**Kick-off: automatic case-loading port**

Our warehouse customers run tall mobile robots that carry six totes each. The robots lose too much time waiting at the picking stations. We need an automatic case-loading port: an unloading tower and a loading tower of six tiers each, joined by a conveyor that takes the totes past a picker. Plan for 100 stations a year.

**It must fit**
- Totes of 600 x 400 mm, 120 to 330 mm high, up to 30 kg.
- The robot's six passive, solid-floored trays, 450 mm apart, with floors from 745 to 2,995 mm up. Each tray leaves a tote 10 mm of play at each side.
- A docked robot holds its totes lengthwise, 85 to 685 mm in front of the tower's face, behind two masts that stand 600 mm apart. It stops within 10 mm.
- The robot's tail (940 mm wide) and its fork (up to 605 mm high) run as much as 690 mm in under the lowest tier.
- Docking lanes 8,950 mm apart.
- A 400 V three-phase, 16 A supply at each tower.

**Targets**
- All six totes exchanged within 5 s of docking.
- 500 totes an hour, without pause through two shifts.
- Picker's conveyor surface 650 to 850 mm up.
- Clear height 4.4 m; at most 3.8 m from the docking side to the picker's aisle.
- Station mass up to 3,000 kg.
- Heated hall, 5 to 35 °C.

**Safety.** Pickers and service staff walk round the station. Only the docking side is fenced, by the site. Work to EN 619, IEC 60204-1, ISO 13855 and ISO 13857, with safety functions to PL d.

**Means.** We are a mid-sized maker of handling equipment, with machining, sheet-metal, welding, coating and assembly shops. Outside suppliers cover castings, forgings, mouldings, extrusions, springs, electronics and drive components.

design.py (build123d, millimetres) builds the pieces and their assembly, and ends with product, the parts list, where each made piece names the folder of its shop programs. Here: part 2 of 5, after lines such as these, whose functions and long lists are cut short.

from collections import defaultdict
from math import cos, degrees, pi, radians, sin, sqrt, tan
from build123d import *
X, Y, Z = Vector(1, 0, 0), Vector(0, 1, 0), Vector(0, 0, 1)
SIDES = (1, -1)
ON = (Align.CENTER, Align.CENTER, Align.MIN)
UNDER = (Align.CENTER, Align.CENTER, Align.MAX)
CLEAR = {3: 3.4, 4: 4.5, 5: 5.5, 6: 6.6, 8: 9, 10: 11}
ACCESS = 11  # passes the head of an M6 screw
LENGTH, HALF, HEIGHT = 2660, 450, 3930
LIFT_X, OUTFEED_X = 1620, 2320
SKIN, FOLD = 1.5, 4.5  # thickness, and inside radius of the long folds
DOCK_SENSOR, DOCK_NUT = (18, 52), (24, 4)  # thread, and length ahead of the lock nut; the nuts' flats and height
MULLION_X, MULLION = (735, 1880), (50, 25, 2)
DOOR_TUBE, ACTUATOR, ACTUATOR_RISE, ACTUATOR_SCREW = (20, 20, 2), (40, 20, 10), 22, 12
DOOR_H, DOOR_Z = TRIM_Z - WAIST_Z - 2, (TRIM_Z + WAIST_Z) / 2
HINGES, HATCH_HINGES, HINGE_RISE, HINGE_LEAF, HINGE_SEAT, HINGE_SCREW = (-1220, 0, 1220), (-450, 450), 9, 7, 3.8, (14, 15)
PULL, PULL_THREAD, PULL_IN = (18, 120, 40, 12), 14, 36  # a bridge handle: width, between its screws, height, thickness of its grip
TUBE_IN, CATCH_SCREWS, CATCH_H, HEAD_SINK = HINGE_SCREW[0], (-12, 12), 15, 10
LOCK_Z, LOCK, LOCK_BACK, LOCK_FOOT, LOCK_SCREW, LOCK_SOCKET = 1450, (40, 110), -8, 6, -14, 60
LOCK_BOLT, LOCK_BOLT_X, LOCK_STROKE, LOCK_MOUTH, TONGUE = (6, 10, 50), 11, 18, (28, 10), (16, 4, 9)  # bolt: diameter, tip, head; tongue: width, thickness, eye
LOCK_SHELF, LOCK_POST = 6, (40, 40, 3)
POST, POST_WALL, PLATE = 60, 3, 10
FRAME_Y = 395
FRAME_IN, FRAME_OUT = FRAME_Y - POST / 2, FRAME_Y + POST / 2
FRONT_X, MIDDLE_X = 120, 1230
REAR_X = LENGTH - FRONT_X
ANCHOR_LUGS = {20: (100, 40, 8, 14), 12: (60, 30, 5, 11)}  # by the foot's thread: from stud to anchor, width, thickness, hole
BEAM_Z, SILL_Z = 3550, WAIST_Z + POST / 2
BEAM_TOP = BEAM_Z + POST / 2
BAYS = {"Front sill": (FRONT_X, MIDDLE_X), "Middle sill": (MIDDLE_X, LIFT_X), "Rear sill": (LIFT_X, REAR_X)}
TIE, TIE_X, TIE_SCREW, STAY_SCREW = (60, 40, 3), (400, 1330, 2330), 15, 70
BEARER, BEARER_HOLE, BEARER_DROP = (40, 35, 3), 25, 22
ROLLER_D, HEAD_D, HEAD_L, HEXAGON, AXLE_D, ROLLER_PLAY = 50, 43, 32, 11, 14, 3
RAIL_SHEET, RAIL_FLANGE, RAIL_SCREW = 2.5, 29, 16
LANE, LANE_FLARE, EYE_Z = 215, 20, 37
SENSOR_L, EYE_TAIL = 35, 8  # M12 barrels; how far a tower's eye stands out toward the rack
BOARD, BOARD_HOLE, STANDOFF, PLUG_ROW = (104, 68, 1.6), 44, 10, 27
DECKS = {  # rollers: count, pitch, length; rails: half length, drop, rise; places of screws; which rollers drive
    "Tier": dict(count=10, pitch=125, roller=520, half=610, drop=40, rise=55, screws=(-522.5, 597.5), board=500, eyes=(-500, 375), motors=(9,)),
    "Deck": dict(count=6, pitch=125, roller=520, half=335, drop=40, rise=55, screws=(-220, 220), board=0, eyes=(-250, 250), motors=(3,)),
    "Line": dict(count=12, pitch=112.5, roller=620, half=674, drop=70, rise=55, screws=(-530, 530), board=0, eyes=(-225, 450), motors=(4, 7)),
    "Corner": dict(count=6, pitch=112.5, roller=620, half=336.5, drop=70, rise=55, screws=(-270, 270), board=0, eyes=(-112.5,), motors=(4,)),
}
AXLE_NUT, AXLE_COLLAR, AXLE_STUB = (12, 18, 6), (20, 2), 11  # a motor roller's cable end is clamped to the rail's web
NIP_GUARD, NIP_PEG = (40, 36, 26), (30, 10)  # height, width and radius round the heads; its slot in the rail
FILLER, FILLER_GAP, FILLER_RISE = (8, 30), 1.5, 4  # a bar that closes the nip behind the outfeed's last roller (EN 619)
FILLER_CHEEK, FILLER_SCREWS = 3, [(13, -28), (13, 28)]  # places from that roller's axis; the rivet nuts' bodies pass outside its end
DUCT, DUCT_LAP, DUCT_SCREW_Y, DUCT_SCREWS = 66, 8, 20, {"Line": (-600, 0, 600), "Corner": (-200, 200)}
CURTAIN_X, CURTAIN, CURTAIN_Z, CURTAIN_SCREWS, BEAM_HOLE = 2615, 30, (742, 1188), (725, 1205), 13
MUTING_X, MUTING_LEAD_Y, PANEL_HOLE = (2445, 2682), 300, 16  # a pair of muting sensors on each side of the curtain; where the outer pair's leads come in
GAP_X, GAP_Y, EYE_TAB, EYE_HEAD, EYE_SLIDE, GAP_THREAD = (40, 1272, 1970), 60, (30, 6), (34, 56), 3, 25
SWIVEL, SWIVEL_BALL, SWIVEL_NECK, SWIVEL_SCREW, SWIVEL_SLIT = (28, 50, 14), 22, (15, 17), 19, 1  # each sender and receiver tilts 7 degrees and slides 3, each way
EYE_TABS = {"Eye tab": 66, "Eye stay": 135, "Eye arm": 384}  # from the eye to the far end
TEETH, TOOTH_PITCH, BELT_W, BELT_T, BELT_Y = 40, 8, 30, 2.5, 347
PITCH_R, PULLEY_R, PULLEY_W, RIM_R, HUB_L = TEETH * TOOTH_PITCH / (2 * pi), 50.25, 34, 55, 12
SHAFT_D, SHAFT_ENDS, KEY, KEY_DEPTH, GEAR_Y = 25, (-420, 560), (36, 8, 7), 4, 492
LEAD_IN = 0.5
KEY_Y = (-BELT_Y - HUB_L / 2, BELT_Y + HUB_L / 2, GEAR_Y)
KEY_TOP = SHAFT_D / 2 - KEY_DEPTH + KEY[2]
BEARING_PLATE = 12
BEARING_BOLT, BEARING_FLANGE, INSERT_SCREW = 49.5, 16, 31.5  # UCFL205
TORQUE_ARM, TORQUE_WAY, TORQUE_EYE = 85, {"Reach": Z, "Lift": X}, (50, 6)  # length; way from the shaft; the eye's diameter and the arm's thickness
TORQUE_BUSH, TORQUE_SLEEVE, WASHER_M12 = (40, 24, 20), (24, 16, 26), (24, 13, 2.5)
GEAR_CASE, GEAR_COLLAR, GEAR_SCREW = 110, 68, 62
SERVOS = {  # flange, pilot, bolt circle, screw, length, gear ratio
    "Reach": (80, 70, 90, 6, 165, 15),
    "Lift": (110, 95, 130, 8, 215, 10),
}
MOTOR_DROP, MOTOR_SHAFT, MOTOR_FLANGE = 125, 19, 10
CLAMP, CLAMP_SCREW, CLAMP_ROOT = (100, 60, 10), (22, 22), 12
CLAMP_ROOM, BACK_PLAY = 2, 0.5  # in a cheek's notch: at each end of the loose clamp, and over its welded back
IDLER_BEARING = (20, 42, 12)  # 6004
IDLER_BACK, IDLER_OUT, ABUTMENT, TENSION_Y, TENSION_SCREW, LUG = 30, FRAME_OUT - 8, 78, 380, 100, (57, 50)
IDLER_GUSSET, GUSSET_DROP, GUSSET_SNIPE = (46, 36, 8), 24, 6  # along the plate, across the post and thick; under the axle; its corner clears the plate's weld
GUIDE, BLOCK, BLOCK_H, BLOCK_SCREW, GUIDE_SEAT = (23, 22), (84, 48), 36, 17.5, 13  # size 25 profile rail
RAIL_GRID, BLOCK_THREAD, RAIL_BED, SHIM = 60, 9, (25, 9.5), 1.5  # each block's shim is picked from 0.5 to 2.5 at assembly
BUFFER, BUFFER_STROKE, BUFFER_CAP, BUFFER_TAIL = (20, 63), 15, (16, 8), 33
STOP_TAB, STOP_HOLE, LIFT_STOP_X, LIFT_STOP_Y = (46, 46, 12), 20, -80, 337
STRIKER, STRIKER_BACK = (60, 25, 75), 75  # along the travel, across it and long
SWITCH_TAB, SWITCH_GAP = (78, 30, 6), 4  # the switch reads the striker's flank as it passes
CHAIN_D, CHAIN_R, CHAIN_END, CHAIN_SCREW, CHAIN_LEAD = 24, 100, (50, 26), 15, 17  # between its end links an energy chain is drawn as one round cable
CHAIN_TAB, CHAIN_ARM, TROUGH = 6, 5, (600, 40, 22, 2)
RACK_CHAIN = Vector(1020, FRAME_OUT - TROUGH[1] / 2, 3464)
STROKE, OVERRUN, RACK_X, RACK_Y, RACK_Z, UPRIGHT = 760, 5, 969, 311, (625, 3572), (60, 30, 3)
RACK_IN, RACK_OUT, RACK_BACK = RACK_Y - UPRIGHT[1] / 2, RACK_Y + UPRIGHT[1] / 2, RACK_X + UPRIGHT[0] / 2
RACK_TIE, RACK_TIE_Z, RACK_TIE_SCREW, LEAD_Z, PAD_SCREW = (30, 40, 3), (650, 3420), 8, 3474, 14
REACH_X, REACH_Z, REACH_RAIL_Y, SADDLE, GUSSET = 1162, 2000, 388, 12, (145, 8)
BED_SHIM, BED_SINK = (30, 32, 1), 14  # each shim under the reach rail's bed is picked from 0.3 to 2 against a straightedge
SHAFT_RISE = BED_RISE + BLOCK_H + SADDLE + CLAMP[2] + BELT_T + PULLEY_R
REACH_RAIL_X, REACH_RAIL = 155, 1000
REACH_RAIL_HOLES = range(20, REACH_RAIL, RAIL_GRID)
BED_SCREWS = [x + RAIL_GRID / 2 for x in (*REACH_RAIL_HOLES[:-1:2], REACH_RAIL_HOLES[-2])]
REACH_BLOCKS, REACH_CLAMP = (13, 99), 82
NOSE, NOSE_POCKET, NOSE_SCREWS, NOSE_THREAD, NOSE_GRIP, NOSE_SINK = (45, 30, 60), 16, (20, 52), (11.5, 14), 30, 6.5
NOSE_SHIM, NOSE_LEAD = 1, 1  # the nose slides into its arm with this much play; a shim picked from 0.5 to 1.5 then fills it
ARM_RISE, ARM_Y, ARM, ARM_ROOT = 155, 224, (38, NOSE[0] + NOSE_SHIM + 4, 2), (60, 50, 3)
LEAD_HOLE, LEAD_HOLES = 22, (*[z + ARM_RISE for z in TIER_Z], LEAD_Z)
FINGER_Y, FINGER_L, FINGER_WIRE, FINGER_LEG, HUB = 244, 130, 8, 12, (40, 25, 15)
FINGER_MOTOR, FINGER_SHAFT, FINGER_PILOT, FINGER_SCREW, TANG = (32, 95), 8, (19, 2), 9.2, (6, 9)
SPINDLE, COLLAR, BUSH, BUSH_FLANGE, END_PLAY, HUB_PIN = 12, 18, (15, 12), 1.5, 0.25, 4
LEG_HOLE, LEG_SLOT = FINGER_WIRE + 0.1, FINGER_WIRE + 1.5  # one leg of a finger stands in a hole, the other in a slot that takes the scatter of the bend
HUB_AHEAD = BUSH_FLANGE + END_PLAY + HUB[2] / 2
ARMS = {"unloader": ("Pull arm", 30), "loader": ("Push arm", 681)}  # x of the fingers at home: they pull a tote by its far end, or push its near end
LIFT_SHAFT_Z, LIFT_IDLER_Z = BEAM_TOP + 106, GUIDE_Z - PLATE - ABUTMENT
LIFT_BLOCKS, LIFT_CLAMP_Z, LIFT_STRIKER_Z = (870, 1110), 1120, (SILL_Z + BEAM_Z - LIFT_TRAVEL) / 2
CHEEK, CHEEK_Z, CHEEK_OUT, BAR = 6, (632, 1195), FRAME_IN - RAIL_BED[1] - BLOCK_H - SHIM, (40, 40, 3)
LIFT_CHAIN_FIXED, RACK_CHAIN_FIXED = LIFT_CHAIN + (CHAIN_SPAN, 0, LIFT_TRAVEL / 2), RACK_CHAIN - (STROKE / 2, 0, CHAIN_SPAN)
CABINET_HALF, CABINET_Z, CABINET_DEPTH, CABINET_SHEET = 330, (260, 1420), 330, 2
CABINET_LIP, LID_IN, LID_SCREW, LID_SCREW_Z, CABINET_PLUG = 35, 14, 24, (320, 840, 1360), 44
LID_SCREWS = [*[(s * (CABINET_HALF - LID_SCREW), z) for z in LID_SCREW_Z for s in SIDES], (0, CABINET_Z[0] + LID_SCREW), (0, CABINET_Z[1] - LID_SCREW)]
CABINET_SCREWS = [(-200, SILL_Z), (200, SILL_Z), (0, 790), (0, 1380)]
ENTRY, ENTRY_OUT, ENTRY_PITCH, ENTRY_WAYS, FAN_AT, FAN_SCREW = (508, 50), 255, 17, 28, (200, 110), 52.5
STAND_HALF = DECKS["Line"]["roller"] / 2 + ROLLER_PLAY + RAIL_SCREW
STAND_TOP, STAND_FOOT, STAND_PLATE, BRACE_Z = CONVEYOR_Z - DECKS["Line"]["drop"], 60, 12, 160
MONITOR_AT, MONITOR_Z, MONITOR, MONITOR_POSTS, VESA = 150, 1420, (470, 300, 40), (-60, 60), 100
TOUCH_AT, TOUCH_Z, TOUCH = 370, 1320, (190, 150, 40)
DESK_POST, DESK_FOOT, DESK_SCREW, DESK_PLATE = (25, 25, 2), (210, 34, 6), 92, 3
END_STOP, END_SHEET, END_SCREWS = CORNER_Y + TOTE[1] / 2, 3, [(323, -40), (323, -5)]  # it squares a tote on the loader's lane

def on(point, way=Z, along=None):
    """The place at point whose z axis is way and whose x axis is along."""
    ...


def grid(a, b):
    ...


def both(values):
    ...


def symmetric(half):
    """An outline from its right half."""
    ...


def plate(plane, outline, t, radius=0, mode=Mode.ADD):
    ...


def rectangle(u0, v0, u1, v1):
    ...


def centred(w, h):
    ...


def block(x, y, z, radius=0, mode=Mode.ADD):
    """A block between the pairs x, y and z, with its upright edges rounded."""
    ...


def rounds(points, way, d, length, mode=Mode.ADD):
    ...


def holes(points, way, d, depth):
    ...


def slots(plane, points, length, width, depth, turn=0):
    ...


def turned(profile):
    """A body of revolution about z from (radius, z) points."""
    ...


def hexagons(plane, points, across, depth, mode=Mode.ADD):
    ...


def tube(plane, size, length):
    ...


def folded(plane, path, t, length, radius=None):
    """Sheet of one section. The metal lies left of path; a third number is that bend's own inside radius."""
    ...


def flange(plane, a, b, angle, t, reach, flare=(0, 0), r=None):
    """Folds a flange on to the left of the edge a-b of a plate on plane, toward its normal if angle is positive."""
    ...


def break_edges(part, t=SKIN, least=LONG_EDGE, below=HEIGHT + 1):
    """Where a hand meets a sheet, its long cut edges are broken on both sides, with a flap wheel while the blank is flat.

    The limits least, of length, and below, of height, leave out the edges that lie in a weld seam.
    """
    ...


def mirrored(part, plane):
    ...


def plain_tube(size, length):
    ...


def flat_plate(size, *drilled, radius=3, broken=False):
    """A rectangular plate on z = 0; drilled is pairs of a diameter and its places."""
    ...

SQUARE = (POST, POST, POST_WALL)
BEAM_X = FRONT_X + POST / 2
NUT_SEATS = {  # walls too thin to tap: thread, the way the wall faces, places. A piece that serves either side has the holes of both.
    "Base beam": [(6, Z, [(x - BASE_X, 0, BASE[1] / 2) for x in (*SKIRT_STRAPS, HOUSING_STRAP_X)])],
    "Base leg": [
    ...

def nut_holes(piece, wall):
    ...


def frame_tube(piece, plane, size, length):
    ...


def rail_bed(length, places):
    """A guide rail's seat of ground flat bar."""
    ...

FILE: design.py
def make_reach_rail_bed():
    """It lies in a closed bay of the frame, so it is ground and tapped loose, and screwed down on shims."""
    with BuildPart() as part:
        rail_bed(REACH_RAIL, REACH_RAIL_HOLES)
        with Locations(*[(x, 0, 0) for x in BED_SCREWS]):
            CounterSinkHole(CLEAR[6] / 2, BED_SINK / 2, counter_sink_angle=90)
    return part.part


def make_bed_shim():
    l, w, t = BED_SHIM
    with BuildPart() as part:
        plate(Plane.XY, centred(l, w), t, 3)
        slots(Plane.XY, [(0, w / 2)], w + CLEAR[6], CLEAR[6], t, 90)
    return part.part


def sill(name):
    return frame_tube(name, Plane.YZ, SQUARE, BAYS[name][1] - BAYS[name][0] - POST)


def make_front_sill():
    return sill("Front sill")


def make_middle_sill():
    return sill("Middle sill")


def make_rear_sill():
    return sill("Rear sill")


def make_reach_beam():
    return frame_tube("Reach beam", Plane.YZ, SQUARE, MIDDLE_X - FRONT_X - POST)


def make_top_beam():
    return frame_tube("Top beam", Plane.YZ, SQUARE, REAR_X - FRONT_X - POST)


def make_hinge_mullion():  # upside down, it serves the other side
    return frame_tube("Hinge mullion", Plane.XY.offset(-DOOR_H / 2), MULLION, DOOR_H)


def make_plain_mullion():
    with BuildPart() as part:
        tube(Plane.XY.offset(-DOOR_H / 2), MULLION, DOOR_H)
    return part.part


def make_lock_shelf():
    """Welded to the back of a mullion, or on to a post of its own where a door shuts against the housing."""
    with BuildPart() as part:
        block((LOCK_SCREW - 9, POST / 2), (-LOCK[0] / 2 - 2, TUBE_IN + MULLION[0] / 2 - 1), (-LOCK_SHELF / 2, LOCK_SHELF / 2), 2)
        holes([(LOCK_SCREW, v, LOCK_SHELF / 2) for v in CATCH_SCREWS], -Z, 5, LOCK_SHELF)
    return part.part


def make_lock_post():
    return plain_tube(LOCK_POST, LOCK_Z - LOCK_SHELF - SILL_Z - POST / 2)


def make_top_tie():
    with BuildPart() as part:
        tube(Plane.XZ.offset(-FRAME_OUT), TIE, 2 * FRAME_OUT)
        holes([(*p, -TIE[1] / 2) for p in grid(TIE_SCREW, FRAME_Y)], Z, CLEAR[6], TIE[2])
        holes([(*p, TIE[1] / 2) for p in grid(TIE_SCREW, FRAME_Y)], -Z, ACCESS, TIE[2])
        nut_holes("Top tie", TIE[2])
    return part.part


def make_tier_bearer():
    w, h, t = BEARER
    with BuildPart() as part:
        web = Plane.YZ.offset(-t)
        plate(web, symmetric([(FRAME_IN - 25, -h), (FRAME_IN - 10, -h - 12), (FRAME_OUT - 5, -h - 12), (FRAME_OUT - 5, -2 * t)]), t)
        flange(web, (45 - FRAME_IN, -2 * t), (FRAME_IN - 45, -2 * t), 90, t, w - 2 * t)
        holes([(0, s * FRAME_Y, -BEARER_DROP) for s in SIDES], -X, CLEAR[6], t)
        nut_holes("Tier bearer", t)
    return part.part


BEARING_HALF = MIDDLE_X - POST / 2 - REACH_X


def bearing_plate(outline, pin):
    """It carries a flange bearing on its inner face and the pin of a gear unit's torque arm on its outer one."""
    with BuildPart() as part:
        plate(Plane.XY, outline, BEARING_PLATE)
        holes([(0, 0, 0)], Z, SHAFT_D + 5, BEARING_PLATE)
        holes([(*pin, 0), *[(0, s * BEARING_BOLT, 0) for s in SIDES]], Z, 12, BEARING_PLATE)
    return part.part


def make_bearing_plate():
    return bearing_plate(rectangle(-BEARING_HALF, -SHAFT_RISE, BEARING_HALF, TORQUE_ARM + 21), (0, TORQUE_ARM))


def make_lift_bearing_plate():
    foot, back, top = BEAM_TOP - LIFT_SHAFT_Z, -TORQUE_ARM - 21, 75
    return bearing_plate([(back, foot), (BEARING_HALF, foot), (BEARING_HALF, top), (-BEARING_HALF, top), (back, 21)], (-TORQUE_ARM, 0))


def make_idler_plate():
    with BuildPart() as part:
        block((-IDLER_BACK, ABUTMENT), (-RIM_R, RIM_R), (0, PLATE))
        slots(Plane.XY, [(0, 0)], 27, CLEAR[10], PLATE)
    return part.part


def make_idler_gusset():
    """Carries the reach belt's pull from the idler plate across the post's thin wall into both its sides; a spanner reaches the tension screw from above."""
    l, w, t = IDLER_GUSSET
    rail_screw = (REACH_RAIL_X + REACH_RAIL_HOLES[0] - BEAM_X, IDLER_OUT - PLATE - REACH_RAIL_Y, -t / 2)
    with BuildPart() as part:
        plate(Plane.XY.offset(-t / 2), [(GUSSET_SNIPE, 0), (l, 0), (l, w / 2), (l - w / 2, w), (0, w), (0, GUSSET_SNIPE)], t)
        holes([rail_screw], Z, ACCESS, t)  # for the driver
    return part.part


def make_tension_lug():
    return flat_plate((*LUG, PLATE), radius=2)


def make_stop_tab():
    w, h, t = STOP_TAB
    with BuildPart() as part:
        block((0, h), (-w / 2, w / 2), (-t, 0))
        holes([(STOP_HOLE, 0, 0)], -Z, BUFFER[0], t)  # M20 x 1.5
    return part.part


def make_lift_stop_tab():
    """It laps the sill or the top beam, and holds the shock absorber close beside the carriage's cheek."""
    _, h, t = STOP_TAB
    with BuildPart() as part:
        block((0, h + 2 * SWITCH_TAB[2]), (-17, FRAME_OUT - 12 - LIFT_STOP_Y), (-t / 2, t / 2), 3)
        holes([(STOP_HOLE, 0, t / 2)], -Z, BUFFER[0], t)  # M20 x 1.5
    return part.part


def make_switch_tab():
    reach, w, t = SWITCH_TAB
    with BuildPart() as part:
        block((-w / 2, reach), (-w / 2, w / 2), (-t, 0), 2)
        holes([(0, 0, 0)], -Z, 12, t)  # M12 x 1
    return part.part


def swivel_tab(name):
    """Its head has a slot for a gap beam's barrel and two for the screws of its swivel."""
    (w, t), under = EYE_TAB, Plane.XY.offset(-EYE_TAB[1])
    with BuildPart() as part:
        block((0, EYE_TABS[name]), (-w / 2, w / 2), (-t, 0), 2)
        plate(under, centred(*EYE_HEAD), t, 4)
        slots(under, [(0, 0)], 16 + 2 * EYE_SLIDE, 16, t)
        slots(under, [(0, s * SWIVEL_SCREW) for s in SIDES], t + 2 * EYE_SLIDE, t, t)
    return part.part


def make_eye_tab():
    return swivel_tab("Eye tab")


def make_eye_stay():
    return swivel_tab("Eye stay")


def make_eye_arm():
    return swivel_tab("Eye arm")


# ---------------------------------------------------------------- Roller decks and conveyor

def roller_places(kind):
    deck = DECKS[kind]
    return [(k - (deck["count"] - 1) / 2) * deck["pitch"] for k in range(deck["count"])]


LAST_ROLLER_X = OUTFEED_X + roller_places("Deck")[-1]
DECK_OUT, FILLER_X = DECKS["Deck"]["roller"] / 2 + ROLLER_PLAY + RAIL_SHEET, ROLLER_D / 2 + FILLER_GAP
NUT_SEATS["Deck rail"] = [(5, Y, [(s * (LAST_ROLLER_X - OUTFEED_X + u), RAIL_SHEET, v) for s in SIDES for u, v in FILLER_SCREWS])]


def belted(kind):
    """The rollers that a belt links to the next one."""
    deck = DECKS[kind]
    return [k for k in range(deck["count"] - 1) if (k + 1) % (deck["count"] // len(deck["motors"]))]


def rail_holes(kind, wired=True):
    """The holes of a side rail, alike from either end; its web's inner face lies at y = 0."""
    deck = DECKS[kind]
    hexagons(Plane.XZ, [(x, 0) for x in roller_places(kind)], HEXAGON + 0.3, -RAIL_SHEET, Mode.SUBTRACT)
    if kind != "Tier":
        slots(Plane.XZ, [(roller_places(kind)[k] + deck["pitch"] / 2, 0) for k in belted(kind)], *NIP_PEG, -RAIL_SHEET)
    holes([(x, RAIL_SCREW, -deck["drop"]) for x in both(deck["screws"])], Z, CLEAR[6], RAIL_SHEET)
    if wired:
        holes([(x, 0, EYE_Z) for x in both(deck["eyes"])], Y, 12, RAIL_SHEET)  # M12 x 1
        holes([(x, 0, 0) for x in both([deck["board"] + s * BOARD_HOLE for s in SIDES])], Y, 4.2, RAIL_SHEET)


def tower_rail(kind):
    """A Z section, whose top flange covers the belts and guides the tote."""
    half, drop, rise = (DECKS[kind][key] for key in ("half", "drop", "rise"))
    edge = LANE - DECKS[kind]["roller"] / 2 - ROLLER_PLAY
    with BuildPart() as part:
        folded(Plane.YZ.offset(-half), [(edge, rise - RAIL_SHEET), (0, rise - RAIL_SHEET), (0, -drop), (RAIL_FLANGE, -drop)], RAIL_SHEET, 2 * half)
        for s in SIDES:
            plate(Plane.XY, [(s * half, edge), (s * half, edge + LANE_FLARE), (s * (half - 100), edge)], rise, mode=Mode.SUBTRACT)
        rail_holes(kind)
        if kind == "Deck":
            holes([(s * (CURTAIN_X - OUTFEED_X), 0, EYE_Z) for s in SIDES], Y, BEAM_HOLE, RAIL_SHEET)  # passes the light curtain's lowest beam
            holes([(s * (MUTING_X[0] - OUTFEED_X), 0, EYE_Z) for s in SIDES], Y, 12, RAIL_SHEET)  # M12 x 1
            nut_holes("Deck rail", RAIL_SHEET)
    return part.part


def make_tier_rail():
    return tower_rail("Tier")


def make_deck_rail():  # of lift and outfeed
    return tower_rail("Deck")


def make_filler_bar():
    with BuildPart() as part:
        Box(FILLER[0], 2 * DECK_OUT, FILLER[1], align=(Align.MIN, Align.CENTER, Align.MAX))
    return part.part


def make_filler_cheek():
    """Its fork stops on the last roller's axle, which sets the bar's gap; its nose holds an outer muting sensor."""
    back, end, eye = -8, FILLER_X + FILLER[0] + 1, MUTING_X[1] - LAST_ROLLER_X
    outline = [(back, -34), (19, -34), (25, -28), (end, -28), (end, EYE_Z - 13), (eye + 13, EYE_Z - 13), (eye + 13, EYE_Z + 13), (20, EYE_Z + 13), (back, 27)]
    face = Plane((0, FILLER_CHEEK / 2, 0), x_dir=X, z_dir=-Y)
    with BuildPart() as part:
        plate(face, outline, FILLER_CHEEK, 2)
        slots(face, [(back, 0)], HEXAGON + 2 - 2 * back, HEXAGON + 2, FILLER_CHEEK)
        holes([(u, FILLER_CHEEK / 2, v) for u, v in FILLER_SCREWS], -Y, CLEAR[5], FILLER_CHEEK)
        holes([(eye, FILLER_CHEEK / 2, EYE_Z)], -Y, 12, FILLER_CHEEK)  # M12 x 1
    return part.part


def channel_rail(kind, rise, wired=True):
    half, drop = DECKS[kind]["half"], DECKS[kind]["drop"]
    folded(Plane.YZ.offset(-half), [(RAIL_FLANGE + 3, rise), (0, rise), (0, -drop), (RAIL_FLANGE + 3, -drop)], RAIL_SHEET, 2 * half)
    rail_holes(kind, wired)
    if wired:
        nut_holes(f"{kind} rail", RAIL_SHEET)
    holes([(x, RAIL_SCREW, rise) for x in DECKS[kind]["screws"]], -Z, ACCESS, RAIL_SHEET)  # for the driver
    if kind == "Corner":
        holes([(s * x, 0, z) for x, z in END_SCREWS for s in SIDES], Y, CLEAR[6], RAIL_SHEET)


def make_line_rail():
    desks = [at + s * DESK_SCREW for at in (MONITOR_AT, TOUCH_AT) for s in SIDES]
    with BuildPart() as part:
        channel_rail("Line", DECKS["Line"]["rise"])
        break_edges(part, RAIL_SHEET)
        holes([(x, RAIL_SCREW, -DECKS["Line"]["drop"]) for x in desks], Z, CLEAR[6], RAIL_SHEET)
    return part.part


def make_corner_rail():
    with BuildPart() as part:
        channel_rail("Corner", DECKS["Corner"]["rise"])
        break_edges(part, RAIL_SHEET)
    return part.part


def make_low_rail():  # totes cross it
    with BuildPart() as part:
        channel_rail("Corner", ROLLER_D / 2 - 3, wired=False)
        break_edges(part, RAIL_SHEET)
    return part.part


def duct(kind):
    """Covers board, plugs and leads on the picker's side of the conveyor."""
    half, drop, rise = (DECKS[kind][key] for key in ("half", "drop", "rise"))
    folded(Plane.YZ.offset(-half), [(DUCT_LAP, rise), (DUCT, rise), (DUCT, 2 - drop), (RAIL_FLANGE + 4, 2 - drop)], SKIN, 2 * half)
    holes([(x, DUCT_SCREW_Y, rise) for x in DUCT_SCREWS[kind]], Z, CLEAR[5], SKIN)


def make_line_cover():
    with BuildPart() as part:
        duct("Line")
        break_edges(part)
    return part.part


def make_corner_cover():
    with BuildPart() as part:
        duct("Corner")
        block((-45, 35), (0, DUCT - 10), (-DECKS["Corner"]["drop"], 0), 6, Mode.SUBTRACT)  # the feed and the transfer's two leads pass here
        break_edges(part)
    return part.part


def make_end_stop():
    deck = DECKS["Corner"]
    web, back, over = deck["roller"] / 2 + ROLLER_PLAY, deck["half"], ROLLER_D / 2 + 5
    with BuildPart() as part:
        folded(Plane.XY.offset(-55), [(back, web), (END_STOP, web), (END_STOP, -web), (back, -web)], END_SHEET, 55 + over + 45)
        plate(Plane.XZ.offset(-web), rectangle(END_STOP - 10, -65, roller_places("Corner")[-1] + over, over), 2 * web, 5, Mode.SUBTRACT)
        for s in SIDES:
            holes([(x, s * web, z) for x, z in END_SCREWS], -s * Y, CLEAR[6], END_SHEET)
    return part.part


def make_stand_bar():
    return frame_tube("Stand bar", Plane.XZ.offset(-STAND_HALF - BAR[0] / 2), BAR, 2 * STAND_HALF + BAR[0])


def make_stand_leg():
    return plain_tube(BAR, STAND_TOP - BAR[1] - STAND_FOOT - STAND_PLATE)


def make_stand_brace():
    return plain_tube((25, 25, 2), 2 * STAND_HALF - BAR[0])


def make_stand_plate():
    return flat_plate((*BAR[:2], STAND_PLATE), (12, [(0, 0)]), radius=6)


def make_desk_foot():
    return flat_plate(DESK_FOOT, (CLEAR[6], [(s * DESK_SCREW, 0) for s in SIDES]))


def make_monitor_post():
    return plain_tube(DESK_POST, MONITOR_Z - VESA / 2 - 15 - DESK_FOOT[2])


def make_touch_post():
    return plain_tube(DESK_POST, TOUCH_Z - VESA / 2 - 15 - DESK_FOOT[2])

def make_screen_plate():  # VESA 100
    with BuildPart() as part:
        block((-78, 78), (-125, 62), (0, DESK_PLATE), 8)
        block((-32, 32), (-105, 30), (0, DESK_PLATE), 8, Mode.SUBTRACT)
        holes([(*p, 0) for p in grid(VESA / 2, VESA / 2)], Z, CLEAR[4], DESK_PLATE)
    return part.part


def make_zone_board():
    return flat_plate(BOARD, (3.2, [(s * BOARD_HOLE, 0) for s in SIDES]), radius=0)


# ---------------------------------------------------------------- Rack and lift

def make_rack_upright_left():
    with BuildPart() as part:
        tube(Plane.XY, UPRIGHT, RACK_Z[1] - RACK_Z[0])
        holes([(0, -UPRIGHT[1] / 2, z - RACK_Z[0]) for z in LEAD_HOLES], Y, LEAD_HOLE, UPRIGHT[2])
        nut_holes("Rack upright left", UPRIGHT[2])
    return part.part


def make_rack_upright_right():
    return mirrored(make_rack_upright_left(), Plane.XZ)


def make_rack_tie():
    with BuildPart() as part:
        tube(Plane.XZ.offset(-RACK_OUT), RACK_TIE, 2 * RACK_OUT)
        holes([(-RACK_TIE[0] / 2, *p) for p in grid(RACK_Y, RACK_TIE_SCREW)], X, CLEAR[6], RACK_TIE[2])
        holes([(RACK_TIE[0] / 2, *p) for p in grid(RACK_Y, RACK_TIE_SCREW)], -X, ACCESS, RACK_TIE[2])
        nut_holes("Rack tie", RACK_TIE[2])
    return part.part


def arm(tower):
    """A channel whose flanges are screwed to the nose in its tip."""
    w, h, t = ARM
    with BuildPart() as part:
        folded(Plane.YZ, [(w, h / 2), (0, h / 2), (0, -h / 2), (w, -h / 2)], t, RACK_BACK - ARMS[tower][1] - HUB_AHEAD)
        holes([(NOSE[2] - z, FINGER_Y - ARM_Y, h / 2) for z in NOSE_SCREWS], -Z, CLEAR[5], h)
    return part.part


def make_pull_arm():
    return arm("unloader")


def make_push_arm():
    return arm("loader")


MOTOR_SCREWS = [(s * FINGER_SCREW, s * FINGER_SCREW) for s in SIDES]


def make_arm_nose():
    """A solid block with the spindle's two bushes. A snagged tote takes the reach's whole peak, 910 N a finger: 75 N m, 16 MPa in a bush."""
    (h, w, length), (tapped, drilled), core = NOSE, NOSE_THREAD, 2.1
    with BuildPart() as part:
        Box(h, w, length, align=ON)
        chamfer(part.edges().filter_by(Axis.Y).group_by(Axis.Z)[0], NOSE_LEAD)
        holes([(0, 0, 0)], Z, BUSH[0], length)
        holes([(0, 0, 0)], Z, FINGER_PILOT[0], NOSE_POCKET)
        chamfer(part.edges().filter_by(GeomType.CIRCLE).filter_by(lambda edge: abs(edge.center().Z - NOSE_POCKET) > 1), LEAD_IN)
        holes([(*p, 0) for p in MOTOR_SCREWS], Z, CLEAR[3], length)
        holes([(*p, NOSE_GRIP) for p in MOTOR_SCREWS], Z, NOSE_SINK, length)
        for s in SIDES:
            holes([(s * h / 2, 0, z) for z in NOSE_SCREWS], -s * X, 5, tapped)
            holes([(s * h / 2, 0, z) for z in NOSE_SCREWS], -s * X, 2 * core, drilled - 0.6 * core)
            with Locations(*[on((s * (h / 2 - drilled), 0, z), s * X) for z in NOSE_SCREWS]):
                Cone(0, core, 0.6 * core, align=ON, mode=Mode.SUBTRACT)
    return part.part


def make_nose_shim():
    return flat_plate((NOSE[2], NOSE[1] - 2, NOSE_SHIM), (CLEAR[5], [(z - NOSE[2] / 2, 0) for z in NOSE_SCREWS]))


SPINDLE_Z = (FINGER_PILOT[1] + 1, NOSE_POCKET - BUSH_FLANGE - END_PLAY, NOSE[2] + HUB_AHEAD + HUB[2] / 2 + 1)  # back, shoulder and tip
JOURNAL, TANG_SLOT = SPINDLE - 0.03, (TANG[0] + 0.15, TANG[1] + END_PLAY + 0.5)


def make_finger_spindle():
    """Its collar and the hub bear on the bushes' flanges; the motor's tang floats in its slot and gives it torque only.

    Turned from quenched and tempered bar, which yields at 750 MPa; a snagged tote bends it with 443.
    """
    (back, shoulder, tip), r = SPINDLE_Z, JOURNAL / 2
    with BuildPart() as part:
        turned([(0, back), (COLLAR / 2, back), (COLLAR / 2, shoulder), (r, shoulder), (r, tip - LEAD_IN), (r - LEAD_IN, tip), (0, tip)])
        block((-COLLAR, COLLAR), (-TANG_SLOT[0] / 2, TANG_SLOT[0] / 2), (0, TANG_SLOT[1]), mode=Mode.SUBTRACT)
        holes([(-SPINDLE, 0, NOSE[2] + HUB_AHEAD)], X, HUB_PIN, 2 * SPINDLE)
    return part.part


def make_arm_root():
    with BuildPart() as part:
        tube(Plane.XY, ARM_ROOT, RACK_IN - ARM_Y - ARM[0])
    return part.part


def make_finger_hub():
    """The slot's flanks take a tote's pull as the hole does."""
    w, h, t = HUB
    with BuildPart() as part:
        Box(t, w, h)
        holes([(-t / 2, 0, 0)], X, SPINDLE, t)
        holes([(0, -FINGER_LEG, h / 2)], -Z, LEG_HOLE, h)
        slots(Plane.XY.offset(-h / 2), [(0, FINGER_LEG)], LEG_SLOT, LEG_HOLE, h, 90)
        holes([(0, 0, h / 2)], -Z, HUB_PIN, h)
    return part.part


def make_finger():
    """Bent soft and hardened to 44 HRC, it yields at 1250 MPa; a snagged tote bends its legs with 629, and they spring back."""
    top = FINGER_L - FINGER_LEG
    with BuildPart() as part:
        with BuildLine(Plane.YZ):
            Line((-FINGER_LEG, -HUB[1] / 2), (-FINGER_LEG, top))
            ThreePointArc((-FINGER_LEG, top), (0, FINGER_L), (FINGER_LEG, top))
            Line((FINGER_LEG, top), (FINGER_LEG, -HUB[1] / 2))
        with BuildSketch(Plane((0, -FINGER_LEG, -HUB[1] / 2))):
            Circle(FINGER_WIRE / 2)
        sweep()
    return part.part


SINK = 13.44  # ISO 10642 M6
SADDLE_SCREWS = [(x + u, REACH_RAIL_Y - RACK_Y + v) for x in REACH_BLOCKS for u, v in grid(BLOCK_SCREW, BLOCK_SCREW)]


def make_saddle_left():
    front, back, tongue = REACH_BLOCKS[0] - BLOCK[0] / 2, REACH_CLAMP + CLAMP[0] / 2, UPRIGHT[0] / 2
    inner, outer = RACK_OUT - RACK_Y, REACH_RAIL_Y + BLOCK[1] / 2 + 2 - RACK_Y
    with BuildPart() as part:
        plate(Plane.XY, [(front, inner), (tongue, inner), (tongue, -10), (back, -10), (back, outer), (front, outer)], SADDLE)
        holes([(REACH_CLAMP + u, BELT_Y - RACK_Y + v, 0) for u, v in grid(*CLAMP_SCREW)], Z, 6, SADDLE)
        with Locations(*[(*p, SADDLE) for p in SADDLE_SCREWS]):
            CounterSinkHole(CLEAR[6] / 2, SINK / 2, counter_sink_angle=90)
    return part.part


def make_saddle_right():
    return mirrored(make_saddle_left(), Plane.XZ)


def make_saddle_gusset():
    """Laps the upright and runs under the whole saddle, so that the rack's pitching moment reaches both blocks in its plane."""
    (depth, t), front, back = GUSSET, 10 - UPRIGHT[0] / 2, REACH_CLAMP + CLAMP[0] / 2
    with BuildPart() as part:
        plate(Plane.XZ.offset(-t / 2), [(front, 0), (front, -depth), (STRIKER_BACK + STRIKER[0] / 2 + 8, -depth), (back, -40), (back, 0)], t, 2)
    return part.part


def make_striker():
    with BuildPart() as part:
        Box(*STRIKER, align=ON)
    return part.part


def make_chain_tab():
    with BuildPart() as part:
        block((-CHAIN_END[0] / 2, CHAIN_END[0] / 2), (CHEEK_OUT - BELT_Y, CHAIN_END[1] / 2), (-CHAIN_TAB, 0), 2)
        holes([(s * CHAIN_SCREW, 0, 0) for s in SIDES], -Z, CLEAR[5], CHAIN_TAB)
    return part.part


def make_rack_chain_tab():
    x, y, (l, w) = RACK_CHAIN.X - RACK_X, RACK_CHAIN.Y - RACK_OUT, CHAIN_END
    with BuildPart() as part:
        outline = [(-20, 0), (20, 0), (x + l / 2, y - w / 2), (x + l / 2, y + w / 2), (x - l / 2, y + w / 2), (-20, 30)]
        plate(Plane.XY.offset(-CHAIN_TAB / 2), outline, CHAIN_TAB, 2)
        holes([(x + s * CHAIN_SCREW, y, CHAIN_TAB / 2) for s in SIDES], -Z, CLEAR[5], CHAIN_TAB)
    return part.part


def make_chain_trough():
    (length, w, h, t), end = TROUGH, MIDDLE_X - POST / 2 - RACK_CHAIN_FIXED.X
    with BuildPart() as part:
        folded(Plane.YZ.offset(end - length), symmetric([(-w / 2, h - t), (-w / 2, -t)]), t, length)
        holes([(s * CHAIN_SCREW, 0, 0) for s in SIDES], -Z, CLEAR[5], t)
    return part.part


def make_chain_arm():
    x, y = LIFT_X + POST / 2 - LIFT_CHAIN_FIXED.X, FRAME_Y - BELT_Y
    with BuildPart() as part:
        folded(Plane.XY.offset(-CHAIN_END[0] / 2), [(x, y), (0, y), (0, -CHAIN_END[1] / 2)], CHAIN_ARM, CHAIN_END[0], 6)
        holes([(0, 0, s * CHAIN_SCREW) for s in SIDES], X, CLEAR[5], CHAIN_ARM)
    return part.part


def make_block_shim():
    return flat_plate((58, BLOCK[1], SHIM), (CLEAR[6], grid(BLOCK_SCREW, BLOCK_SCREW)))


PAD = (50, 40, FRAME_IN - 1 - RACK_OUT)  # 1 mm from the top beam
PAD_SEAT, PAD_SINK, PAD_WASHER = 14, 13, 1.6


def make_slide_pad():
    with BuildPart() as part:
        plate(Plane.XY, centred(*PAD[:2]), PAD[2])
        chamfer(part.edges().group_by(Axis.Z)[-1], 1)
        with Locations(*[(s * PAD_SCREW, 0, PAD[2]) for s in SIDES]):
            CounterBoreHole(CLEAR[6] / 2, PAD_SINK / 2, PAD[2] - PAD_SEAT)
    return part.part


GROOVE = (5, 3.5)  # width and depth for an HTD 8M tooth
GROOVES = [(k + 0.5) * TOOTH_PITCH for k in range(-6, 6)]


def belt_clamp(hole):
    """Its grooves take six teeth of each end of the belt."""
    with BuildPart() as part:
        plate(Plane.XY.offset(-CLAMP[2]), centred(*CLAMP[:2]), CLAMP[2])
        slots(Plane.XY, [(x, 0) for x in GROOVES], BELT_W + GROOVE[0], GROOVE[0], -GROOVE[1], 90)
        holes([(*p, 0) for p in grid(*CLAMP_SCREW)], -Z, hole, CLAMP[2])
    return part.part


def make_reach_clamp():
    return belt_clamp(CLEAR[6])


def make_lift_clamp():
    return belt_clamp(6)


def make_clamp_back():
    l, w, t = CLAMP
    with BuildPart() as part:
        block((-l / 2, l / 2), (-w / 2 - CLAMP_ROOT, w / 2), (0, t))
        holes([(*p, 0) for p in grid(*CLAMP_SCREW)], Z, CLEAR[6], t)
    return part.part


def make_carriage_cheek():
    low, high = CHEEK_Z
    wide, notch = DECKS["Deck"]["screws"][1] + 30, PULLEY_R - CLAMP[2] - 6
    seat, top = LIFT_CLAMP_Z - CLAMP[0] / 2, LIFT_CLAMP_Z + CLAMP[0] / 2
    outline = [(wide, low), (wide, 690), (100, 880), (100, seat), (notch, seat)]
    outline += [(notch, top + BACK_PLAY), (100, top + BACK_PLAY), (100, high), (-100, high), (-100, 880), (-wide, 690), (-wide, low)]
    with BuildPart() as part:
        face = Plane((0, CHEEK / 2, -low), x_dir=X, z_dir=-Y)
        plate(face, outline, CHEEK, 3)
        plate(face, rectangle(notch, seat - CLAMP_ROOM, PULLEY_R + BELT_T, top + CLAMP_ROOM), CHEEK, 3, Mode.SUBTRACT)
        plate(face, symmetric([(185, 680), (70, 815)]), CHEEK, 12, Mode.SUBTRACT)
        holes([(u, CHEEK / 2, z + v - low) for z in LIFT_BLOCKS for u, v in grid(BLOCK_SCREW, BLOCK_SCREW)], -Y, CLEAR[6], CHEEK)
    return part.part


def make_carriage_beam():
    return frame_tube("Carriage beam", Plane.XZ.offset(CHEEK - CHEEK_OUT), BAR, 2 * (CHEEK_OUT - CHEEK))


def make_drive_shaft():  # keyways to DIN 6885
    with BuildPart() as part:
        rounds([(SHAFT_ENDS[0], 0, 0)], X, SHAFT_D, SHAFT_ENDS[1] - SHAFT_ENDS[0])
        chamfer(part.edges().filter_by(GeomType.CIRCLE), LEAD_IN)
        slots(Plane.XY.offset(SHAFT_D / 2 - KEY_DEPTH), [(y, 0) for y in KEY_Y], *KEY)
    return part.part


IDLER_HOLE, IDLER_SEAT = 36, IDLER_BEARING[1] - 0.024  # N6, for bearings with C3 play: the load runs round the outer ring
BORE_CLIP = (44.5, 1.75, 1.85)  # DIN 472: groove, clip, groove's width


def make_idler():
    w, lane, seat, pair = PULLEY_W / 2, BELT_W / 2 + 0.5, IDLER_SEAT / 2, IDLER_BEARING[2]
    with BuildPart() as part:
        outside = [(RIM_R, -w), (RIM_R, -lane), (PULLEY_R, -lane), (PULLEY_R, lane), (RIM_R, lane), (RIM_R, w)]
        groove = [(seat, pair + BORE_CLIP[2]), (BORE_CLIP[0] / 2, pair + BORE_CLIP[2]), (BORE_CLIP[0] / 2, pair), (seat, pair)]
        turned([*outside, (seat + 0.5, w), (seat, w - 0.5), *groove, (seat, -pair), (IDLER_HOLE / 2, -pair), (IDLER_HOLE / 2, -w)])
    return part.part


AXLE_END, AXLE_TIP, AXLE_THREAD, CLIP = IDLER_OUT - PLATE - BELT_Y, -16.5, (16, 20), (19, 1.2, 1.3)  # DIN 471: groove, clip, groove's width


def make_idler_axle():
    r, w, tap = IDLER_BEARING[0] / 2, IDLER_BEARING[2], 8.5
    with BuildPart() as part:
        groove = [(r, -w - CLIP[2]), (CLIP[0] / 2, -w - CLIP[2]), (CLIP[0] / 2, -w), (r, -w)]
        turned([(0, AXLE_TIP), (r - 0.8, AXLE_TIP), (r, AXLE_TIP + 0.8), *groove, (r, w), (SHAFT_D / 2, w), (SHAFT_D / 2, AXLE_END), (0, AXLE_END)])
        holes([(0, 0, AXLE_END)], -Z, 10, AXLE_THREAD[0])
        holes([(0, 0, AXLE_END)], -Z, tap, AXLE_THREAD[1])
        holes([(-SHAFT_D / 2, 0, TENSION_Y - BELT_Y)], X, 8, SHAFT_D)
    return part.part


# ---------------------------------------------------------------- Cabinet

def make_cabinet_body():
    half = [(CABINET_LIP - CABINET_HALF, CABINET_DEPTH), (-CABINET_HALF, CABINET_DEPTH), (-CABINET_HALF, 0)]
    with BuildPart() as part:
        folded(Plane.XY, symmetric(half), CABINET_SHEET, CABINET_Z[1] - CABINET_Z[0])
        nut_holes("Cabinet body", CABINET_SHEET)
        for d, points in ((CLEAR[6], CABINET_SCREWS), (CABINET_PLUG, [(0, LIFT_IDLER_Z)])):
            holes([(x, 0, z - CABINET_Z[0]) for x, z in points], Y, d, CABINET_SHEET)
    return part.part


def make_cabinet_end():
    """Roof and, turned over, floor of the cabinet, each with a cable entry, a grille and a lip for the lid."""
    t, lip = CABINET_SHEET, CABINET_HALF - CABINET_LIP - 0.5
    bend = CABINET_DEPTH - 2 * t
    with BuildPart() as part:
        relief = [(lip + t, CABINET_DEPTH), (lip + t, bend - t), (lip, bend - t), (lip, bend)]
        plate(Plane.XY, symmetric([(CABINET_HALF, 0), (CABINET_HALF, CABINET_DEPTH), *relief]), t)
        flange(Plane.XY, (-lip, bend), (lip, bend), -90, t, CABINET_LIP - t)
        slots(Plane.XY, [(0, ENTRY_OUT)], ENTRY[0] + 6, ENTRY[1] + 6, t)
        slots(Plane.XY, [(FAN_AT[0], FAN_AT[1] + 12 * k) for k in range(-3, 4)], 84, 8, t)
        nut_holes("Cabinet end", t)
    return part.part


def make_cabinet_lid():
    """Shuts in all that is live, behind the glazed door; only a tool opens it (IEC 60204-1, 6.2.2)."""
    middle, high = sum(CABINET_Z) / 2, CABINET_Z[1] - CABINET_Z[0]
    return flat_plate((2 * (CABINET_HALF - LID_IN), high - 2 * LID_IN, SKIN), (CLEAR[5], [(x, z - middle) for x, z in LID_SCREWS]), broken=True)


# ---------------------------------------------------------------- Bought units

def ring(outer, inner, length, start=0):
    with BuildPart() as part:
        turned(rectangle(inner / 2, start, outer / 2, start + length))
    return part.part


def band(span, r, t, width):
    """A belt round wheels of radius r at the origin and at x = span; teeth or ribs are left off, and a belt whose ends meet in a clamp is drawn closed"""
    with BuildPart() as part:
        with BuildSketch():
            with Locations((span / 2, 0)):
                SlotCenterToCenter(span, 2 * (r + t))
                SlotCenterToCenter(span, 2 * r, mode=Mode.SUBTRACT)
        extrude(amount=width / 2, both=True)
    return part.part


def roller_tube(length):
    r, head, bore, end = ROLLER_D / 2, HEAD_D / 2, AXLE_D / 2 + 0.05, length / 2
    with BuildPart() as part:
        inside = [(bore, end - HEAD_L - 12), (r - 1.5, end - HEAD_L - 12), (r - 1.5, 12 - end), (bore, 12 - end)]
        turned([(bore, -end), (r, -end), (r, end - HEAD_L), (head, end - HEAD_L), (head, end), (bore, end), *inside])
    return part.part


def roller_axle(length, motor=False):  # 11 mm hexagon ends; a motor's cable end has M12 x 1 over the corners
    end = length / 2 + ROLLER_PLAY
    with BuildPart() as part:
        hexagons(Plane.XY.offset(-end), [(0, 0)], HEXAGON, -AXLE_STUB if motor else -8)
        if motor:
            rounds([(0, 0, -end)], -Z, AXLE_NUT[0], AXLE_STUB, Mode.INTERSECT)
            rounds([(0, 0, -end)], Z, *AXLE_COLLAR)
        Cylinder(AXLE_D / 2, 2 * end)
        hexagons(Plane.XY.offset(end), [(0, 0)], HEXAGON, 8)
        if motor:
            Cylinder(21, 280)
    return part.part


def nip_guard(kind):
    """Fills a belt's loop between two roller heads, to 4.5 from the heads and 1.5 from the belt (EN 619)."""
    (h, w, r), pitch, edge = NIP_GUARD, DECKS[kind]["pitch"], NIP_PEG[1] / 2
    with BuildPart() as part:
        Box(pitch - r, h, w, align=ON)
        holes([(s * pitch / 2, 0, 0) for s in SIDES], Z, 2 * r, w)
        with BuildSketch():
            SlotOverall(NIP_PEG[0] - 0.2, NIP_PEG[1] - 0.2)
        extrude(amount=-RAIL_SHEET - 5)
        plate(Plane.YZ.offset(-5), symmetric([(edge - 0.5, -RAIL_SHEET - 5), (edge + 0.4, -RAIL_SHEET - 0.5), (edge + 0.4, -RAIL_SHEET)]), 10)
        slots(Plane.XY, [(0, 0)], NIP_PEG[0] - 2.6, NIP_PEG[1] - 2.6, -RAIL_SHEET - 5)
    return part.part


def guide_rail(length, places):
    w, h = GUIDE[0] / 2, GUIDE[1]
    with BuildPart() as part:
        plate(Plane.YZ, symmetric([(w, 0), (w, 8), (w - 3, 11), (w - 3, 14), (w, 17), (w, h)]), length)
        with Locations(*[(x, 0, h) for x in places]):
            CounterBoreHole(3.5, 5.5, h - GUIDE_SEAT)
    return part.part


def make_guide_block():
    w, h = GUIDE[0] / 2 + 0.05, GUIDE[1] + 0.05
    with BuildPart() as part:
        block((-29, 29), (-BLOCK[1] / 2, BLOCK[1] / 2), (5.5, BLOCK_H))
        block((-BLOCK[0] / 2, BLOCK[0] / 2), (1 - BLOCK[1] / 2, BLOCK[1] / 2 - 1), (6, BLOCK_H - 1))
        plate(Plane.YZ.offset(-BLOCK[0] / 2), symmetric([(w, 0), (w, 8), (w - 3, 11), (w - 3, 14), (w, 17), (w, h)]), BLOCK[0], mode=Mode.SUBTRACT)
        holes([(*p, BLOCK_H) for p in grid(BLOCK_SCREW, BLOCK_SCREW)], -Z, 6, BLOCK_THREAD)
    return part.part


def keyed_bore(z):
    holes([(0, 0, z[0])], Z, SHAFT_D + 0.04, z[1] - z[0])
    block((0, KEY_TOP + 0.3), (-KEY[1] / 2 - 0.02, KEY[1] / 2 + 0.02), z, mode=Mode.SUBTRACT)


SET_SCREW_Z = PULLEY_W / 2 + HUB_L / 2


def make_drive_pulley():
    w, lane = PULLEY_W / 2, BELT_W / 2 + 0.5
    with BuildPart() as part:
        with BuildSketch():
            Circle(PULLEY_R)
            with PolarLocations(PULLEY_R - 1, TEETH, start_angle=180 / TEETH):
                Circle(2.6, mode=Mode.SUBTRACT)
        extrude(amount=lane, both=True)
        rounds([(0, 0, -w), (0, 0, lane)], Z, 2 * RIM_R, w - lane)
        rounds([(0, 0, w)], Z, 50, HUB_L)
        keyed_bore((-w, w + HUB_L))
        holes([(0, 0, SET_SCREW_Z)], -X, 6, 25)
    return part.part


def make_key():
    with BuildPart() as part:
        with BuildSketch():
            SlotOverall(KEY[0] - 0.2, KEY[1])
        extrude(amount=KEY[2])
    return part.part


def make_bearing_housing():
    with BuildPart() as part:
        plate(Plane.XY, symmetric([(14, -65), (34, -14), (34, 14), (14, 65)]), BEARING_FLANGE, 12)
        Cylinder(33, 27, align=ON)
        holes([(0, 0, 0)], Z, 34.1, 27)
        holes([(0, 0, 10)], Z, 42.1, 10)
        holes([(0, s * BEARING_BOLT, 0) for s in SIDES], Z, 16, BEARING_FLANGE)
    return part.part


def make_bearing_insert():
    with BuildPart() as part:
        turned([(SHAFT_D / 2, 2), (17, 2), (17, 10.05), (21, 10.05), (21, 19.95), (17, 19.95), (17, 36), (SHAFT_D / 2, 36)])
        holes([(0, 0, INSERT_SCREW)], -X, 6, 17)
    return part.part


def gearbox(axis):
    """A shaft-mounted right-angle gearbox about its hollow output, which lies along y; the motor hangs under it."""
    (size, pilot), (eye, t), way = SERVOS[axis][:2], TORQUE_EYE, TORQUE_WAY[axis]
    back, r, wide = -GEAR_CASE / 2 - t, size / 2, TORQUE_BUSH[2]
    seat = way * TORQUE_ARM + Y * (FRAME_OUT - GEAR_Y + (TORQUE_SLEEVE[2] - wide) / 2)
    with BuildPart() as part:
        plate(Plane.XZ.offset(-GEAR_CASE / 2), centred(size, GEAR_CASE), GEAR_CASE, 12)
        plate(Plane(Y * back, x_dir=way.cross(Y), z_dir=Y), symmetric([(38, -38), (38, 30), (20, TORQUE_ARM)]), t, 8)
        rounds([seat], Y, eye, wide)
        rounds([(0, 0, -MOTOR_DROP)], Z, 42, MOTOR_DROP - 50)
        block((-r, r), (-r, r), (-MOTOR_DROP, 28 - MOTOR_DROP), 6)
        holes([seat], Y, TORQUE_BUSH[0] - 0.08, wide)
        holes([(0, back, 0)], Y, 45.1, 130)
        holes([(0, -20, 0)], Y, 70.1, 40)
        holes([(0, 0, -MOTOR_DROP)], Z, 32.1, MOTOR_DROP)
        holes([(0, 0, -MOTOR_DROP)], Z, pilot + 0.04, 4)
    return part.part


def make_gear_output():
    back = -GEAR_CASE / 2 - 1
    with BuildPart() as part:
        rounds([(0, 0, back)], Z, 45, GEAR_COLLAR - back)
        Cylinder(35, 39.9)
        keyed_bore((back, GEAR_COLLAR))
        holes([(0, 0, GEAR_SCREW)], Y, 6, 25)
    return part.part


def make_gear_input():
    with BuildPart() as part:
        turned([(MOTOR_SHAFT / 2, 6), (16, 6), (16, MOTOR_DROP - 35.5), (0, MOTOR_DROP - 35.5), (0, 37), (MOTOR_SHAFT / 2, 37)])
    return part.part


def servo(axis):
    """Stator, brake and encoder of a servo motor, with its two sockets toward +y."""
    size, pilot, circle, screw, length, _ = SERVOS[axis]
    r, cut = size / 2, size * 0.34
    with BuildPart() as part:
        block((-r, r), (-r, r), (-MOTOR_FLANGE, 0), 6)
        plate(Plane.XY.offset(30 - length), symmetric([(r - cut, -r), (r, cut - r), (r, r - cut), (r - cut, r)]), length - 30 - MOTOR_FLANGE, 3)
        rounds([(0, 0, -length)], Z, size - 8, 30)
        rounds([(0, 0, 0)], Z, pilot, 3)
        rounds([(0, 0, 15 - length), (0, 0, 70 - length)], Y, 22, r + 18)
        rounds([(*p, -MOTOR_FLANGE) for p in grid(circle / sqrt(8), circle / sqrt(8))], -Z, *HEADS["ISO4762"][screw][:2])
        holes([(0, 0, 3)], -Z, MOTOR_SHAFT + 0.1, 134)
        holes([(0, 0, -20)], -Z, 45, 80)
    return part.part


def make_servo_rotor():
    with BuildPart() as part:
        rounds([(0, 0, -130)], Z, MOTOR_SHAFT, 165)
        rounds([(0, 0, -99.9)], Z, 44, 79.8)
    return part.part


def make_finger_motor():
    with BuildPart() as part:
        Cylinder(FINGER_MOTOR[0] / 2, FINGER_MOTOR[1], align=UNDER)
        Cylinder(FINGER_PILOT[0] / 2 - 0.02, FINGER_PILOT[1], align=ON)
        holes([(0, 0, FINGER_PILOT[1])], -Z, FINGER_SHAFT + 0.05, 12)
        holes([(0, 0, -10)], -Z, 16.1, 8)
        holes([(*p, 0) for p in MOTOR_SCREWS], -Z, 3, 6)
    return part.part


def make_finger_shaft():
    with BuildPart() as part:
        rounds([(0, 0, -17.95)], Z, 16, 7.9)
        rounds([(0, 0, -12)], Z, FINGER_SHAFT - 0.02, 12 + TANG[1])
        for s in SIDES:
            block((-FINGER_SHAFT, FINGER_SHAFT), (s * TANG[0] / 2, s * FINGER_SHAFT), (FINGER_PILOT[1] + 0.5, TANG[1]), mode=Mode.SUBTRACT)
    return part.part


def make_finger_bush():
    bore, seat, end = SPINDLE / 2 + 0.01, BUSH[0] / 2 + 0.02, BUSH_FLANGE - BUSH[1]
    with BuildPart() as part:
        turned([(bore, end), (seat, end), (seat, 0), (COLLAR / 2, 0), (COLLAR / 2, BUSH_FLANGE), (bore, BUSH_FLANGE)])
    return part.part


def make_hub_pin():  # drawn solid
    with BuildPart() as part:
        Cylinder(HUB_PIN / 2 + 0.02, HUB[1] - 1, align=ON)
    return part.part


def make_buffer():  # drawn in one piece, its rod run out
    r, cap, neck = BUFFER[0] / 2, BUFFER_CAP[0] / 2, BUFFER[1] - BUFFER_CAP[1]
    with BuildPart() as part:
        body = [(0, -BUFFER_TAIL), (r, -BUFFER_TAIL), (r, neck - BUFFER_STROKE), (3, neck - BUFFER_STROKE)]
        turned([*body, (3, neck), (cap, neck), (cap, BUFFER[1]), (0, BUFFER[1])])
        hexagons(Plane.XY, [(0, 0)], 24, 6)
    return part.part


def make_chain_end():
    with BuildPart() as part:
        Box(*CHAIN_END, CHAIN_D, align=ON)
        block((-CHAIN_END[0], CHAIN_END[0]), (-9, 9), (CHAIN_LEAD - 5, CHAIN_LEAD + 5), mode=Mode.SUBTRACT)
        holes([(s * CHAIN_SCREW, 0, 0) for s in SIDES], Z, 5, 11)
    return part.part


def make_curtain_bar():
    """Sender or receiver of the light curtain on its two brackets, which stand on x = 0."""
    out, r = CURTAIN_X - REAR_X - POST / 2, CURTAIN / 2
    with BuildPart() as part:
        block((out - r, out + r), (-r, r), CURTAIN_Z, 4)
        for end, screw, s in zip(CURTAIN_Z, CURTAIN_SCREWS, SIDES):
            block((0, out), (-10, 10), (end, end + s * 20))
            block((0, 4), (-10, 10), (end, screw - s * 10))
        holes([(0, 0, z) for z in CURTAIN_SCREWS], X, CLEAR[6], 4)
    return part.part


def barrel_sensor(thread):
    """An M12 x 1 barrel with its lock nut at z = 0."""
    with BuildPart() as part:
        rounds([(0, 0, -thread)], Z, 12, SENSOR_L)
        hexagons(Plane.XY, [(0, 0)], 17, 4)
    return part.part


def make_dock_sensor():
    """An M18 x 1 barrel with its lock nut at z = 0."""
    d, ahead = DOCK_SENSOR
    with BuildPart() as part:
        rounds([(0, 0, -ahead)], Z, d, ahead + EYE_TAIL)
        hexagons(Plane.XY, [(0, 0)], *DOCK_NUT)
    return part.part


def swivel_half(low, hole):
    """One of the two shells that the swivel's screws draw shut on its ball."""
    high = (SWIVEL[2] - SWIVEL_SLIT) / 2
    with BuildPart() as part:
        plate(Plane.XY.offset(low), centred(*SWIVEL[:2]), high, 5)
        with Locations((0, 0, SWIVEL[2] / 2)):
            Sphere(SWIVEL_BALL / 2 + 0.02, mode=Mode.SUBTRACT)
        holes([(0, s * SWIVEL_SCREW, low) for s in SIDES], Z, hole, high)
    return part.part


def make_swivel_ball():
    middle, (neck, top) = SWIVEL[2] / 2, SWIVEL_NECK
    with BuildPart() as part:
        with Locations((0, 0, middle)):
            Sphere(SWIVEL_BALL / 2)
        split(bisect_by=Plane.XY.offset(2))
        rounds([(0, 0, middle)], Z, neck, top - middle)
        holes([(0, 0, 0)], Z, 12, SWIVEL_BALL)
    return part.part


def make_code_reader():
    with BuildPart() as part:
        turned([(0, -20), (6, -20), (6, 0), (27, 0), (27, 12), (23, 18), (14, 18), (12, 14), (0, 14)])
    return part.part


def levelling_foot(d, pad, height, stud):
    """A foot with its lock nut run up under height. The stud turns in the base, whose flat lug stays on its floor anchor; drawn in one piece"""
    reach, w, t, hole = ANCHOR_LUGS[d]
    with BuildPart() as part:
        turned([(0, 0), (pad / 2, 0), (pad / 2, d / 2), (d * 0.8, d * 1.2), (d / 2, d * 1.2), (d / 2, height + stud), (0, height + stud)])
        hexagons(Plane.XY.offset(d * 1.4), [(0, 0)], 1.2 * d, 0.6 * d)
        hexagons(Plane.XY.offset(height), [(0, 0)], 1.5 * d, -0.8 * d)
        with BuildSketch():  # it points in under the machine, clear of the frame, so that a drill reaches it from above
            with Locations((reach / 2, 0)):
                SlotCenterToCenter(reach, w)
        extrude(amount=t)
        holes([(reach, 0, 0)], Z, hole, t)
    return part.part


def hinge_leaf(way, knuckles):
    screws = [Vector(way * HINGE_SCREW[0], s * HINGE_SCREW[1], 0) for s in SIDES]
    block((way * 7.5, way * 22), (-25, 25), (0, HINGE_LEAF), 3)
    for a, b in knuckles:
        rounds([(0, a, HINGE_RISE)], Y, 13, b - a)
        block((0, way * 10), (a, b), (3, HINGE_LEAF))
    holes(screws, Z, CLEAR[5], HINGE_LEAF)
    holes([p + Z * HINGE_SEAT for p in screws], Z, HEAD_SINK, HINGE_LEAF)


def make_fixed_leaf():
    with BuildPart() as part:
        hinge_leaf(-1, [(-22, -10), (10, 22)])
        rounds([(0, -10, HINGE_RISE)], Y, 6, 20)
    return part.part


def make_door_leaf():
    with BuildPart() as part:
        hinge_leaf(1, [(-9.9, 9.9)])
        holes([(0, -10, HINGE_RISE)], Y, 6.1, 20)
    return part.part


def slot_rim(length, width, rim, sheet):
    """A moulding that lines a slot in a sheet under z = 0, with a lip on each face."""
    for start, high, more in ((0, 2, rim), (-sheet, sheet, 0), (-sheet - 2, 2, rim / 3)):
        with BuildSketch(Plane.XY.offset(start)) as shape:
            SlotOverall(length + 2 * more, width + 2 * more)
        extrude(shape.sketch, amount=high)


def make_door_pull():
    w, span, high, grip = PULL
    with BuildPart() as part:
        with BuildSketch(Plane.XZ) as bridge:
            Polygon(*symmetric([((span - w) / 2, high - grip), ((span - w) / 2, 0), ((span + w) / 2, 0), ((span + w) / 2, high)]), align=None)
            fillet(bridge.vertices().group_by(Axis.Y)[1], 8)
            fillet(bridge.vertices().group_by(Axis.Y)[-1], w)
        extrude(amount=w / 2, both=True)
        holes([(s * span / 2, 0, 0) for s in SIDES], Z, 5, PULL_THREAD)
    return part.part


def entry_grommet(ways):
    """A membrane plate that grips each lead; ways gives their places and diameters."""
    with BuildPart() as part:
        slot_rim(ENTRY[0] + 6, ENTRY[1] + 6, 3, CABINET_SHEET)
        for x, d in ways.items():
            holes([(x, 0, 2)], -Z, d + 0.2, 8)
    return part.part

def make_cabinet_plug():
    r, t = CABINET_PLUG / 2, CABINET_SHEET
    with BuildPart() as part:
        turned([(0, 2), (0, 0.5), (r - 2, 0.5), (r - 2, -t - 1.5), (r + 0.8, -t - 1.5), (r + 0.8, -t), (r, -t), (r, 0), (r + 3, 0), (r + 3, 2)])
    return part.part


def grommet(hole, t):
    r = hole / 2
    with BuildPart() as part:
        turned([(r - 2, 2), (r - 2, -t - 1.5), (r + 0.8, -t - 1.5), (r + 0.8, -t), (r, -t), (r, 0), (r + 3, 0), (r + 3, 2)])
    return part.part


def catch_body(face, high):
    with BuildPart() as part:
        block((-20, 10), (-20, 20), (0, CATCH_H), 2)
        block((8, face), (-10, 10), (0, high), 2)
        holes([(0, v, 0) for v in CATCH_SCREWS], Z, CLEAR[5], CATCH_H)
    return part.part


STILE_FACE = HALF - SKIN - DOOR_TUBE[1] - FRAME_Y


def make_door_catch():
    return catch_body(STILE_FACE - ACTUATOR[2], ACTUATOR_RISE + ACTUATOR[0] / 2)


def make_door_magnet():
    return catch_body(STILE_FACE, CATCH_H)


def actuator_base():
    plate(Plane.XY, centred(*ACTUATOR[:2]), ACTUATOR[2], 3)
    with Locations(*[(s * ACTUATOR_SCREW, 0, ACTUATOR[2]) for s in SIDES]):
        CounterBoreHole(CLEAR[5] / 2, HEAD_SINK / 2, ACTUATOR[2] - HINGE_SEAT)


def make_door_actuator():
    with BuildPart() as part:
        actuator_base()
    return part.part


def make_lock_tongue():
    (w, t, eye), reach = TONGUE, STILE_FACE - LOCK_BOLT_X
    with BuildPart() as part:
        actuator_base()
        block((-t / 2, t / 2), (-w / 2, w / 2), (ACTUATOR[2], reach))
        rounds([(-t / 2, 0, reach)], X, w, t)
        holes([(-t / 2, 0, reach)], X, eye, t)
    return part.part
